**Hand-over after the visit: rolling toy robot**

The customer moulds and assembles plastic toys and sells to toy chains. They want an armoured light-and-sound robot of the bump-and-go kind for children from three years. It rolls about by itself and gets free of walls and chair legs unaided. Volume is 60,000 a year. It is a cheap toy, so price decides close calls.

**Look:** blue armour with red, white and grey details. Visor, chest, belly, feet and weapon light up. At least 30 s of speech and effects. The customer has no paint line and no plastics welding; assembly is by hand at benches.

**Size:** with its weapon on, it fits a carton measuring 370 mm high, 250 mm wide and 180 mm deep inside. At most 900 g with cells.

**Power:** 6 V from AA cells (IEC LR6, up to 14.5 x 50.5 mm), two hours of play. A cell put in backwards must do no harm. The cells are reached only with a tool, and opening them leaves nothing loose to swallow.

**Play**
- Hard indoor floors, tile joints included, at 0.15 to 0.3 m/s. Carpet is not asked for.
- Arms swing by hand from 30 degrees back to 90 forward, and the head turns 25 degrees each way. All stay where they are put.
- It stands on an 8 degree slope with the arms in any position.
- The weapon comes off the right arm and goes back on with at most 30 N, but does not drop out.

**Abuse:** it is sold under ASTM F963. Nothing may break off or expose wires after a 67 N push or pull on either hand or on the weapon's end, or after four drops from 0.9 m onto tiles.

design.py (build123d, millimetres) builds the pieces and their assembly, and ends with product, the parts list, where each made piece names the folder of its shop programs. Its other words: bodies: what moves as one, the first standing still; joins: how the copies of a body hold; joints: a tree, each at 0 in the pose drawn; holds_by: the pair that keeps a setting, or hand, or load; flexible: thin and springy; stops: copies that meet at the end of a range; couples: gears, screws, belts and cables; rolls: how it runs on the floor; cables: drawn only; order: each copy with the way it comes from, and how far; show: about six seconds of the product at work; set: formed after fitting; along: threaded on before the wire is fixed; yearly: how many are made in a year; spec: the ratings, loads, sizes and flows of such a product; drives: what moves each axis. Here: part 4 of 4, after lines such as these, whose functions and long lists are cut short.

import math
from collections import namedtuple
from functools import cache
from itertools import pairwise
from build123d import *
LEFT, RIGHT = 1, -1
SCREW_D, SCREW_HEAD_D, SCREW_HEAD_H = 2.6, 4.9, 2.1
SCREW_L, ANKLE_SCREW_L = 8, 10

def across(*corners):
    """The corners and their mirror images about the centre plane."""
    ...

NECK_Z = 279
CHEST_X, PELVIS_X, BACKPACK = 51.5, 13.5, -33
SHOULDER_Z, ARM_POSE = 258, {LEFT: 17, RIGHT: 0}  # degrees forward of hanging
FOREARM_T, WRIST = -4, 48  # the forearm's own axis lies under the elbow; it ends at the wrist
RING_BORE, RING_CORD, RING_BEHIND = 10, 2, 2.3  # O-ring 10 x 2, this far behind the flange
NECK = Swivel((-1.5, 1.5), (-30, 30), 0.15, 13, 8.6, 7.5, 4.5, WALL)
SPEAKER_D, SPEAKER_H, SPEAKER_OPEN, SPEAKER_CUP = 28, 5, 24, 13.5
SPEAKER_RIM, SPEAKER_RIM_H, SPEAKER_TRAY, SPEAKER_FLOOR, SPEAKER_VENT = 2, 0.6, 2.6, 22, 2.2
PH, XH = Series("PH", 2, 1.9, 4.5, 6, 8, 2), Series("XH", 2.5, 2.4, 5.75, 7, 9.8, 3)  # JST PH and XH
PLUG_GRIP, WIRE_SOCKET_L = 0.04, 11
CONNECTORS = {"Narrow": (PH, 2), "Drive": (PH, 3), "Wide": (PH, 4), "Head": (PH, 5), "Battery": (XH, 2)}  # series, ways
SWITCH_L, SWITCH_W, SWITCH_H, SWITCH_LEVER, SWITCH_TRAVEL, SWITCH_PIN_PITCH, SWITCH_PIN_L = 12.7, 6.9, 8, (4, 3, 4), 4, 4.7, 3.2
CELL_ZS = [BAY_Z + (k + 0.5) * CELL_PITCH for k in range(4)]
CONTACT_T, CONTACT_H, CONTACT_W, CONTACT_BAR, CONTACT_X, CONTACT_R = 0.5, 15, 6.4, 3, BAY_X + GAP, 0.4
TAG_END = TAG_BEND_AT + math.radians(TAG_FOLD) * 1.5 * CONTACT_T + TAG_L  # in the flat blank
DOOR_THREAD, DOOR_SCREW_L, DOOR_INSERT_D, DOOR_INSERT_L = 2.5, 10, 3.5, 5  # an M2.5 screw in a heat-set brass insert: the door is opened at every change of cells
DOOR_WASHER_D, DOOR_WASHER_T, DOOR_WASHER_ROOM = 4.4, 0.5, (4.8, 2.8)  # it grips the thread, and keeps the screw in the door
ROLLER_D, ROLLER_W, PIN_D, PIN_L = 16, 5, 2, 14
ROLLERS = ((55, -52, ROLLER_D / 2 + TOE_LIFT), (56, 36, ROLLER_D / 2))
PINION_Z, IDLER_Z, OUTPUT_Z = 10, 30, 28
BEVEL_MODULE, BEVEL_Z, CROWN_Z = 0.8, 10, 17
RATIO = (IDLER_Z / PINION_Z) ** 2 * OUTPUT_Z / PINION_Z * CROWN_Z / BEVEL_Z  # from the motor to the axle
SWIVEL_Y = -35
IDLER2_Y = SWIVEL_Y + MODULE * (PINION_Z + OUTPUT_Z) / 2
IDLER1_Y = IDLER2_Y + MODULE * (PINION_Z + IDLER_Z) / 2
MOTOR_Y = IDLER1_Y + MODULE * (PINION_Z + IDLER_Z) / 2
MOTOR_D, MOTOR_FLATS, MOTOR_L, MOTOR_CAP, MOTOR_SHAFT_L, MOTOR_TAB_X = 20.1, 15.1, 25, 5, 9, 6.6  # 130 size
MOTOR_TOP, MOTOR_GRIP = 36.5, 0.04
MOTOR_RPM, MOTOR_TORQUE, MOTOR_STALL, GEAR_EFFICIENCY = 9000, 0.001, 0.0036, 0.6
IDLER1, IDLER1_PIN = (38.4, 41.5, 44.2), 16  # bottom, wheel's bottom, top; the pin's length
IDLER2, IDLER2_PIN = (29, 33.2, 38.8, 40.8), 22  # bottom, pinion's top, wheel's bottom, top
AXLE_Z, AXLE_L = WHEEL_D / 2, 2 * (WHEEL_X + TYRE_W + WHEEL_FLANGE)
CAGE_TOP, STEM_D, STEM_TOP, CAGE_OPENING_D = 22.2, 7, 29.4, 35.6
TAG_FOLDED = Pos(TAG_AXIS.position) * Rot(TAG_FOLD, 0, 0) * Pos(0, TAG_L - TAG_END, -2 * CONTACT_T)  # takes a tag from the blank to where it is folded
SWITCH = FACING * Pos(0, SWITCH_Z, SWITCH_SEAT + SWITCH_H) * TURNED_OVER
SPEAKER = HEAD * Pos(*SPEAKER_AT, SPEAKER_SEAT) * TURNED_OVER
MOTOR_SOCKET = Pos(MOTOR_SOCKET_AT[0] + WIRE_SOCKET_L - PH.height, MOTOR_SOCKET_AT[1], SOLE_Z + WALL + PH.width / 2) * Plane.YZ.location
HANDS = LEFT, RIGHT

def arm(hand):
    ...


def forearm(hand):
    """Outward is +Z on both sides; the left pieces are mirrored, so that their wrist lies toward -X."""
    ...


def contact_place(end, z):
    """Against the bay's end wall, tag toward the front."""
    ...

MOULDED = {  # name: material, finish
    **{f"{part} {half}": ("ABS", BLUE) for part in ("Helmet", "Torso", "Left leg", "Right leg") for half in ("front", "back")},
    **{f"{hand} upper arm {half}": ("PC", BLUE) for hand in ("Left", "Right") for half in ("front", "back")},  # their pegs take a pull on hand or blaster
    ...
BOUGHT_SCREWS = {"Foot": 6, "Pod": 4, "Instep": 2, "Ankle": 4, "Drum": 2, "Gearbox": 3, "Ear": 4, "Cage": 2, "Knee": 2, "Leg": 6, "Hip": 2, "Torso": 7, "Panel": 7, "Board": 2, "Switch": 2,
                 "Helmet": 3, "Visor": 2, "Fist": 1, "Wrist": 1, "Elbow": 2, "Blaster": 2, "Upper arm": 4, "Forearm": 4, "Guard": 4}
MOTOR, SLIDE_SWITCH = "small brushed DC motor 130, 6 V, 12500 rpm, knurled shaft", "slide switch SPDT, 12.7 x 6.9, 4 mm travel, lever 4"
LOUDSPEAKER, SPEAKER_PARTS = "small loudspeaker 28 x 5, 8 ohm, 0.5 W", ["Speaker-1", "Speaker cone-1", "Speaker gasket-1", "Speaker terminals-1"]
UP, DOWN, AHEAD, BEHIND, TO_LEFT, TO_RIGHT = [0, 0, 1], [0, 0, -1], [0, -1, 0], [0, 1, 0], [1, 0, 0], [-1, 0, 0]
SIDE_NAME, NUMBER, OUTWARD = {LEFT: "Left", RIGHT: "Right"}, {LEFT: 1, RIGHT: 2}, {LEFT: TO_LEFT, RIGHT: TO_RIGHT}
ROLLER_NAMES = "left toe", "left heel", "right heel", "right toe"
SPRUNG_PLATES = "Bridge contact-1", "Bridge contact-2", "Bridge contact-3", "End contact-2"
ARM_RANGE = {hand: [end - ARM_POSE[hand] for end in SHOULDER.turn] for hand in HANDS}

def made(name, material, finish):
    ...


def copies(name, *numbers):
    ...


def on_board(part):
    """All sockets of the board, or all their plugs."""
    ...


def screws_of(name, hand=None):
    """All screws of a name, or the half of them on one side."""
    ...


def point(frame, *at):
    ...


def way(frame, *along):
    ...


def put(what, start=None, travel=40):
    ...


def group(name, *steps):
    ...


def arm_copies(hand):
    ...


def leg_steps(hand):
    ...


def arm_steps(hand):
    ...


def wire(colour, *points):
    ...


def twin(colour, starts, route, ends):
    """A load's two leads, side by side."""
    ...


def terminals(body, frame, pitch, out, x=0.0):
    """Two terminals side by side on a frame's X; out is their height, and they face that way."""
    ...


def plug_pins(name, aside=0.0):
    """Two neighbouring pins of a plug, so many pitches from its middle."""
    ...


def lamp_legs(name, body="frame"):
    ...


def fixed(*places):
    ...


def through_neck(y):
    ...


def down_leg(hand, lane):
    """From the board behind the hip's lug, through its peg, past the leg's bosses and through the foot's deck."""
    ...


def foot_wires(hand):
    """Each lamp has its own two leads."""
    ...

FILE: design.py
def abdomen_wires():
    """A lead to each lamp's anode, and one return that is looped from cathode to cathode."""
    pins = [*plug_pins("abdomen", -1), *plug_pins("abdomen", 1)]
    (middle, common), *outer = (lamp_legs(f"abdomen {k}") for k in range(3))
    routes = (((11, 0, 254), (20, 3, 234), (24, 1, 225)), ((8, 0, 254), (3, 1, 234), (1.2, 1, 217)), ((6, 1.5, 254), (-14, 2, 232), (-21.5, 1, 225)), ((4, -1, 254), (0, 0, 234), (-1.2, 1, 217)))
    ends = outer[0][0], middle, outer[1][0], common
    return [*(wire(colour, pin, *fixed(*route), (*end[:2], AHEAD)) for colour, pin, route, end in zip(("blue", "white", "red", "black"), pins, routes, ends)),
            *(wire("black", cathode, *fixed((hand * 20, 1, 215), (hand * 12, 0, 211.5), (hand * 4, 1, 211)), (*common[:2], AHEAD)) for hand, (_, cathode) in zip(HANDS, outer))]


def cell_tag(k):
    tag = contact_place(RIGHT, CELL_ZS[k]) * TAG_FOLDED
    return "frame", point(tag, 0, TAG_END, CONTACT_T / 2), way(tag, 0, 1, 0)


def switch_pin(k):
    return "frame", point(SWITCH, k * SWITCH_PIN_PITCH, 0, -SWITCH_PIN_L), BEHIND


WIRE_D, TWIN_SPREAD = 0.9, (0.35, 0.4, 0.2)  # 28 AWG
BATTERY_PLUS, BATTERY_MINUS = plug_pins("battery")
MOTOR_TABS = [("frame", (x + 0.2, MOTOR_Y, MOTOR_TOP - MOTOR_L - 2.7)) for x in (MOTOR_TAB_X, -MOTOR_TAB_X)]
MOTOR_PIGTAIL = terminals("frame", MOTOR_SOCKET, PH.pitch, PH.height - WIRE_SOCKET_L)
SPEAKER_PADS = terminals("head", SPEAKER * Pos(0, -(SPEAKER_FLOOR + SPEAKER_CUP) / 4, 0), SPEAKER_CUP * 0.2, -SPEAKER_TRAY - 1.3)
product = {
    "name": "Action Robo bump-and-go toy robot",
    "yearly": 60000,
    "pieces": {
        **{name: made(name, *look) for name, look in MOULDED.items()},
        **{name: made(name, "cold-heading steel C10C", "nickel steel") for name in ("Drive shaft", "Axle")},
        **{name: {**made(name, "brass C260", "nickel"), "set": True} for name in ("Bridge contact", "End contact")},
        "Cell spring": made("Cell spring", "spring steel", "nickel"),
        "Board": made("Board", "FR4", "green"),
        **{f"{name} screw": {"bought": f"TAPPING {SCREW_D}x{ANKLE_SCREW_L if name == 'Ankle' else SCREW_L}"} for name in BOUGHT_SCREWS},
        "Door screw": {"bought": f"ISO7045 M{DOOR_THREAD}x{DOOR_SCREW_L}"},
        "Door insert": {"bought": f"INSERT M{DOOR_THREAD}x{DOOR_INSERT_L}"},
        "Door washer": {"bought": f"nylon retaining washer for an M{DOOR_THREAD} screw, {DOOR_WASHER_D} x {DOOR_WASHER_T}", "material": "PA6", "finish": "white plastic", "grams": 0.01},
        **{name: {"bought": f"ISO2338 {PIN_D}x{length}"} for name, length in (("Roller pin", PIN_L), ("First idler pin", IDLER1_PIN), ("Second idler pin", IDLER2_PIN))},
        **{f"{name} lamp": {"bought": "LED 5"} for name in ("Visor", "Chest", "Abdomen", "Blaster", "Toe", "Ankle")},
        "Friction ring": {"bought": f"ORING {RING_BORE}x{RING_CORD}"},
        "Cell": {"bought": "CELL AA", "grams": 23},
        "Motor": {"bought": MOTOR, "material": "steel", "finish": "zinc steel", "grams": 16.6},
        "Motor shaft": {"bought": MOTOR, "material": "steel", "finish": "steel", "grams": 0.27},
        "Speaker": {"bought": LOUDSPEAKER, "material": "zinc steel", "finish": "zinc steel", "grams": 5.2},
        "Speaker cone": {"bought": LOUDSPEAKER, "material": "paper or polyester film", "finish": "black", "grams": 0.16, "flexible": True},
        "Speaker gasket": {"bought": LOUDSPEAKER, "material": "grey board", "finish": "grey", "grams": 0.08},
        "Speaker terminals": {"bought": LOUDSPEAKER, "material": "epoxy board with solder pads", "finish": "green", "grams": 0.03},
        "Switch": {"bought": SLIDE_SWITCH, "material": "zinc steel", "finish": "zinc steel", "grams": 1.54},
        "Switch lever": {"bought": SLIDE_SWITCH, "material": "pom", "finish": "black plastic", "grams": 0.3},
        **{f"{kind} {part}": {"bought": f"JST {series.name} {ways}-way {words}, {series.amps} A", "material": "PA66", "finish": "white plastic", "grams": round((0.05 if series == PH else 0.1) * ways, 2)}
           for kind, (series, ways) in CONNECTORS.items() for part, words in (("socket", "board socket"), ("plug", "crimp plug"))},
        **{f"Motor {part}": {"bought": f"PH 2.0 2-way wire-to-wire crimp {part}, 2 A", "material": "PA66", "finish": "white plastic", "grams": grams} for part, grams in (("socket", 0.2), ("plug", 0.1))},
    },
    "bodies": {
        "frame": [],
        "head": ["Helmet front-1", "Helmet back-1", "Visor-1", "Visor lamp-1", *SPEAKER_PARTS, "Friction ring-1", *screws_of("Helmet"), *screws_of("Visor")],
        "left arm": arm_copies(LEFT),
        "right arm": arm_copies(RIGHT),
        "cage": ["Cage-1", "Turntable-1", *screws_of("Cage")],
        "axle": ["Axle-1", "Crown wheel-1", *copies("Wheel", 1, 2), *copies("Tyre", 1, 2)],
        "drive shaft": ["Drive shaft-1", "Output gear-1", "Bevel pinion-1"],
        "second idler": ["Second idler-1"],
        "first idler": ["First idler-1"],
        "rotor": ["Motor shaft-1", "Pinion-1"],
        **{f"{name} roller": [f"Roller-{k + 1}"] for k, name in enumerate(ROLLER_NAMES)},
        "slider": ["Switch lever-1"],
    },
    "joins": [
        *([*parts, "press"] for parts in (("Pinion-1", "Motor shaft-1"), ("Output gear-1", "Drive shaft-1"), ("Bevel pinion-1", "Drive shaft-1"), ("Crown wheel-1", "Axle-1"))),
        *([piece, "Gearbox deck-1", "press"] for piece in ("First idler pin-1", "Second idler pin-1", "Motor-1")),
        *([*parts, "press"] for parts in (("Motor plug-1", "Motor socket-1"), ("Door insert-1", "Torso back-1"))),
        *([f"Wheel-{k}", other, "press"] for k in (1, 2) for other in ("Axle-1", f"Tyre-{k}")),
        *([plug, socket, "press"] for plug, socket in zip(on_board("plug"), on_board("socket"))),
        *([socket, "Board-1", "solder"] for socket in on_board("socket")),
        *([f"Cell spring-{k + 1}", plate, "solder"] for k, plate in enumerate(SPRUNG_PLATES)),
        *([plate, "Torso back-1", "stake"] for plate in ("End contact-1", *SPRUNG_PLATES)),
        *([piece, host, "glue"] for host, pieces in {
            "Base-1": ["Motor socket-1"], "Helmet front-1": ["Visor lamp-1"], "Helmet back-1": ["Speaker gasket-1"], "Right forearm outer-1": ["Blaster lamp-1"],
            "Torso front-1": ["Chest lamp-1", *copies("Abdomen lamp", 1, 2, 3)],
            **{f"{SIDE_NAME[hand]} foot-1": [f"{name}-{NUMBER[hand]}" for name in ("Toe lamp", "Ankle lamp")] for hand in HANDS}}.items() for piece in pieces),
        *([f"Blaster {half}-1", f"Right forearm {half}-1", "snap"] for half in ("outer", "inner")),  # a ramped catch: the child pulls the blaster out and plugs it in again
    ],
    "joints": [
        {"name": "neck", "type": "hinge", "on": "frame", "moves": "head", "at": [0, 0, NECK_Z], "axis": UP, "range": list(NECK.turn), "holds_by": ["Friction ring-1", "Torso front-1"]},
        *({"name": f"{SIDE_NAME[hand].lower()} shoulder", "type": "hinge", "on": "frame", "moves": f"{SIDE_NAME[hand].lower()} arm", "at": [hand * CHEST_X, 0, SHOULDER_Z], "axis": TO_RIGHT,
           "range": ARM_RANGE[hand], "holds_by": [f"Friction ring-{1 + NUMBER[hand]}", "Torso front-1"]} for hand in HANDS),
        {"name": "swivel", "type": "hinge", "on": "frame", "moves": "cage", "at": [0, SWIVEL_Y, CAGE_TOP], "axis": UP, "holds_by": "load"},  # the tyres' grip on the floor keeps its heading
        {"name": "axle", "type": "hinge", "on": "cage", "moves": "axle", "at": [0, SWIVEL_Y, AXLE_Z], "axis": TO_LEFT},
        {"name": "drive shaft", "type": "hinge", "on": "cage", "moves": "drive shaft", "at": [0, SWIVEL_Y, CAGE_TOP], "axis": UP},
        *({"name": name, "type": "hinge", "on": "frame", "moves": name, "at": [0, y, z], "axis": UP}
          for name, y, z in (("second idler", IDLER2_Y, IDLER2[2]), ("first idler", IDLER1_Y, IDLER1[1]), ("rotor", MOTOR_Y, MOTOR_TOP))),
        *({"name": f"{name} roller", "type": "hinge", "on": "frame", "moves": f"{name} roller", "at": list(at), "axis": TO_LEFT} for name, at in zip(ROLLER_NAMES, across(*ROLLERS))),
        {"name": "switch", "type": "slide", "on": "frame", "moves": "slider", "at": point(SWITCH, 0, 0, SWITCH_H), "axis": TO_RIGHT, "range": [0, SWITCH_TRAVEL], "holds_by": ["Switch lever-1", "Switch-1"]},
    ],
    "stops": [  # each peg's ear meets a post in the torso, so that no wire is twisted off
        *({"joint": "neck", "at": end, "between": ["Helmet front-1", "Torso front-1"]} for end in NECK.turn),
        *({"joint": f"{SIDE_NAME[hand].lower()} shoulder", "at": end, "between": [f"{SIDE_NAME[hand]} upper arm front-1", "Torso front-1"]} for hand in HANDS for end in ARM_RANGE[hand]),
    ],
    # The bevel pair rides in the cage, so the last stage is a differential: the output gear's turn is the cage's plus the drive shaft's in the cage.
    # On a free floor the tyres' grip holds the cage, and the wheels run at 42.8:1 and 0.22 m/s; when a wall stalls them, 16 mN m take the cage round.
    "couples": [
        {"follows": "drive shaft", "drive": "axle", "ratio": CROWN_Z / BEVEL_Z, "between": ["Bevel pinion-1", "Crown wheel-1"]},
        {"follows": "second idler", "drive": "drive shaft", "ratio": -OUTPUT_Z / PINION_Z, "between": ["Second idler-1", "Output gear-1"]},
        {"follows": "first idler", "drive": "second idler", "ratio": -IDLER_Z / PINION_Z, "between": ["First idler-1", "Second idler-1"]},
        {"follows": "rotor", "drive": "first idler", "ratio": -IDLER_Z / PINION_Z, "between": ["Pinion-1", "First idler-1"]},
    ],
    "drives": [{"joint": "axle", "by": ["Motor-1", "Motor shaft-1"], "rated": round(MOTOR_TORQUE * RATIO * GEAR_EFFICIENCY, 3), "peak": round(MOTOR_STALL * RATIO * GEAR_EFFICIENCY, 3),
                "speed": round(6 * MOTOR_RPM / RATIO)}],
    # It rolls whichever way the cage points, and the body trails round behind it; only the run straight ahead is listed
    "rolls": {"along": AHEAD, "wheels": [["axle", "Tyre-1"], ["left heel roller", "Roller-2"], ["right heel roller", "Roller-3"]], "driven_by": "axle"},
    # 6 V from four AA cells, 0.7 A with all running and 1.4 A stalled: plus through the slide switch to the battery plug, a 0.75 A resettable fuse and a reverse-polarity transistor.
    # 3.3 V from the board's regulator, 0.35 A at most: the speaker's bridge and the voice chip, which holds 40 s of sound and times motor and lamps on three outputs of their own.
    # Motor, 0.35 A at its rated load (1 A stalled): its own 0.35 A resettable fuse, transistor and diode; motor plug on the board, down the left leg, to a second plug under the left foot.
    # Speaker, 0.32 A peak either way: a bridge of four transistors, with a pull-down on each pair of gates, and 2.2 ohm; head plug, through the neck.
    # Lamps, 10 to 11 mA each, and each on its own resistor. Visor and chest (blue), blaster (white): the first lamp transistor; head, chest and blaster plugs.
    # Abdomen (blue, white, red), ankles (white) and toes (green): the second lamp transistor; abdomen and leg plugs.
    # The slide switch is the only stop, and cuts everything. There is no brake, encoder or sensor.
    "cables": [
        wire("red", cell_tag(0), *fixed((-18, 7, 213), (-9, 6.5, 203), (-1.5, 4, 195)), switch_pin(0)),
        # Both battery leads have a loop, so that the torso's back can lie beside its front while they are plugged in.
        wire("red", BATTERY_PLUS, *fixed((-5, -1, 237), (-18, 5, 230), (-31, 6, 239), (-22, 8, 251), (-7, 10, 245), (-1, 10.5, 225), (0.5, 10, 207), (1.5, 5, 200), (4.2, 6, 192)), switch_pin(-1)),
        wire("black", cell_tag(3), *fixed((-16, 7.5, 262), (0, 8.5, 255), (22, 8, 251), (31, 6, 240), (21, 7, 228), (4, 7.5, 229), (-5, 2, 239)), (*BATTERY_MINUS[:2], AHEAD)),
        # The motor's lead has a loop in the foot, so that it is plugged in before the foot goes on the base.
        *twin("red", plug_pins("motor", 0.5), [*down_leg(LEFT, 1.9), *fixed((53, 12, 30), (68, 18, 16), (78, 2, 12), (70, -17, 12), (57, -8, 10.5))], terminals("frame", MOTOR_SOCKET, PH.pitch, PH.plugged)),
        wire("red", MOTOR_PIGTAIL[0], *fixed((22, -2.5, 9.5), (13, -4.2, 8.7)), (*MOTOR_TABS[0], TO_RIGHT)),
        wire("black", MOTOR_PIGTAIL[1], *fixed((22, -5.5, 9.2), (7, -8, 8.5), (0, -7.3, 8.5)), (*MOTOR_TABS[1], (-1, 0.3, 0.15))),
        *foot_wires(LEFT), *foot_wires(RIGHT), *abdomen_wires(),
        *twin("blue", plug_pins("head", -0.5), [*through_neck(-1.2), ("head", (0, -3, NECK_Z + 20))], lamp_legs("visor", "head")),
        *twin("white", plug_pins("head", 1.5), [*through_neck(1.2), ("head", (0, 6, NECK_Z + 14))], SPEAKER_PADS),
        *twin("blue", plug_pins("chest"), fixed((19, -2.5, 263.5), (18.5, -7, 268.5), (16, -19, 267.5), (5, -27, 263.5)), lamp_legs("chest")),
        *twin("yellow", plug_pins("blaster"), [("frame", (-24, 0, SHOULDER_Z)), ("frame", (14.5 - CHEST_X, 0, SHOULDER_Z), TO_RIGHT), ("right arm", (-CHEST_X - 4, 0, SHOULDER_Z), TO_RIGHT),
              *(("right arm", point(arm(RIGHT), *at)) for at in ((-62, 0, -7), (-62.5, 0, -22), (-71, 0, -33))), *(("right arm", point(forearm(RIGHT), *at)) for at in ((-2, 9, 0), (5, FOREARM_T + 2, 0)))], lamp_legs("blaster", "right arm")),
    ],
    # Lamps, speaker and motor come soldered to their leads. These are laid into each shell before it is closed, the foot's lamps and the motor's plug pass through the ankle's hole, and the gears are greased
    "order": [
        *(group(f"wheel {k}", put(f"Wheel-{k}"), put(f"Tyre-{k}", OUTWARD[-hand], 10)) for hand, k in NUMBER.items()),
        group("axle", put("Axle-1"), put("Crown wheel-1", TO_LEFT, 25), put("@wheel 1", TO_LEFT, 10), put("@wheel 2", TO_RIGHT, 10)),
        group("drive shaft", put("Drive shaft-1"), put("Bevel pinion-1", DOWN, 10)),
        group("gearbox", put("Gearbox deck-1"), put(["First idler pin-1", "Second idler pin-1"], UP, 20), put(["Motor-1", "Motor shaft-1"], DOWN, 25), put("Cage-1", DOWN, 15), put("@drive shaft", DOWN),
              put("Output gear-1", UP, 20), put("Second idler-1", UP, 25), put("First idler-1", UP, 15), put("Pinion-1", UP, 10), put("Gearbox lid-1", UP, 25), put(screws_of("Gearbox"), UP)),
        *(group(f"{name} roller", put(f"Roller pin-{k + 1}"), put(f"Roller-{k + 1}", TO_LEFT, 15)) for k, name in enumerate(ROLLER_NAMES)),
        *leg_steps(LEFT), *leg_steps(RIGHT),
        group("helmet back", put("Helmet back-1"), put(SPEAKER_PARTS, AHEAD)),
        group("head", put("Helmet front-1"), put("Visor-1", AHEAD), put(screws_of("Visor"), BEHIND), put("Visor lamp-1", BEHIND), put("@helmet back", BEHIND), put(screws_of("Helmet"), BEHIND), put("Friction ring-1", DOWN, 15)),
        group("fist", put("Fist outer-1"), put("Fist inner-1", way(forearm(LEFT), 0, 0, -1)), put("Fist screw-1", way(forearm(LEFT), 0, 0, -1))),
        *arm_steps(LEFT), *arm_steps(RIGHT),
        group("blaster", put("Blaster outer-1"), *(put(what, way(forearm(RIGHT), 0, 0, -1)) for what in ("Blaster core-1", "Blaster inner-1", screws_of("Blaster")))),
        group("board", put("Board-1"), put(on_board("socket"), BEHIND, 10)),
        group("torso front", put("Torso front-1"), put("Abdomen window-1", AHEAD), put("Chest plate-1", AHEAD), put("Belt plate-1", AHEAD), put("Chest lens-1", AHEAD), put(screws_of("Panel"), BEHIND, 60),
              put(["Chest lamp-1", *copies("Abdomen lamp", 1, 2, 3)], BEHIND, 70), put("@board", BEHIND), put(screws_of("Board"), BEHIND)),
        *(group(f"sprung plate {k + 1}", put(plate), put(f"Cell spring-{k + 1}", TO_LEFT if k % 2 else TO_RIGHT, 10)) for k, plate in enumerate(SPRUNG_PLATES)),
        group("torso back", put("Torso back-1"), put("Door insert-1", BEHIND, 15), put(["Switch-1", "Switch lever-1"], AHEAD), put("Switch clamp-1", AHEAD), put(screws_of("Switch"), AHEAD),
              put("End contact-1", BEHIND), *(put(f"@sprung plate {k + 1}", BEHIND) for k in range(4))),
        put("Base-1"), put("@gearbox", UP, 60), put(screws_of("Ear"), UP), put("@axle", DOWN, 30), put("Turntable-1", DOWN, 20), put(screws_of("Cage"), DOWN, 20),
        put("Motor socket-1", UP, 20), put("Pod cover-1", UP), put(screws_of("Pod"), DOWN), *(put(f"@{name} roller", UP, 30) for name in ROLLER_NAMES), put(copies("Toe window", 1, 2), UP),
        {"put": ["Motor plug-1"], "path": [[10, 0, 0], [0, 0, 20]]},
        put("@Left leg on its foot", UP, 60), put("@Right leg on its foot", UP, 60), put(screws_of("Foot"), DOWN),
        put("@torso front", AHEAD, 70), put(screws_of("Hip"), BEHIND), put("@head", BEHIND, 70), *({"put": [f"@{SIDE_NAME[hand]} arm"], "path": [[0, 24, 0], [80 * hand, 0, 0]]} for hand in HANDS),
        put(on_board("plug"), BEHIND), put("@torso back", BEHIND, 60), put(screws_of("Torso"), BEHIND),
        put(copies("Cell", 1, 2, 3, 4), BEHIND, 25), put("Door washer-1", BEHIND, 10), {"put": ["Battery door-1"], "path": [[0, 0, -3], [0, 15, 0]]}, put("Door screw-1", BEHIND, 15),
        put("@blaster", way(forearm(RIGHT), 1, 0, 0), 20),
    ],
    "show": [
        {"move": {"left shoulder": 55, "right shoulder": 35, "neck": -25}, "seconds": 1},
        {"light": True, "seconds": 0.4},
        {"move": {"axle": 1080}, "seconds": 1.4, "steady": True},
        {"move": {"swivel": 180, "neck": 25}, "seconds": 0.8, "steady": True},
        {"move": {"swivel": 360, "right shoulder": 75, "left shoulder": -30}, "seconds": 0.8, "steady": True},
        {"move": {"axle": 1800, "neck": 0, "left shoulder": 0, "right shoulder": 0}, "seconds": 1.6},
    ],
    "spec": {"grams": 830, "size": [None, None, 330], "volts": 6, "run_hours": 2},  # the mass is with four alkaline cells and no carton
}
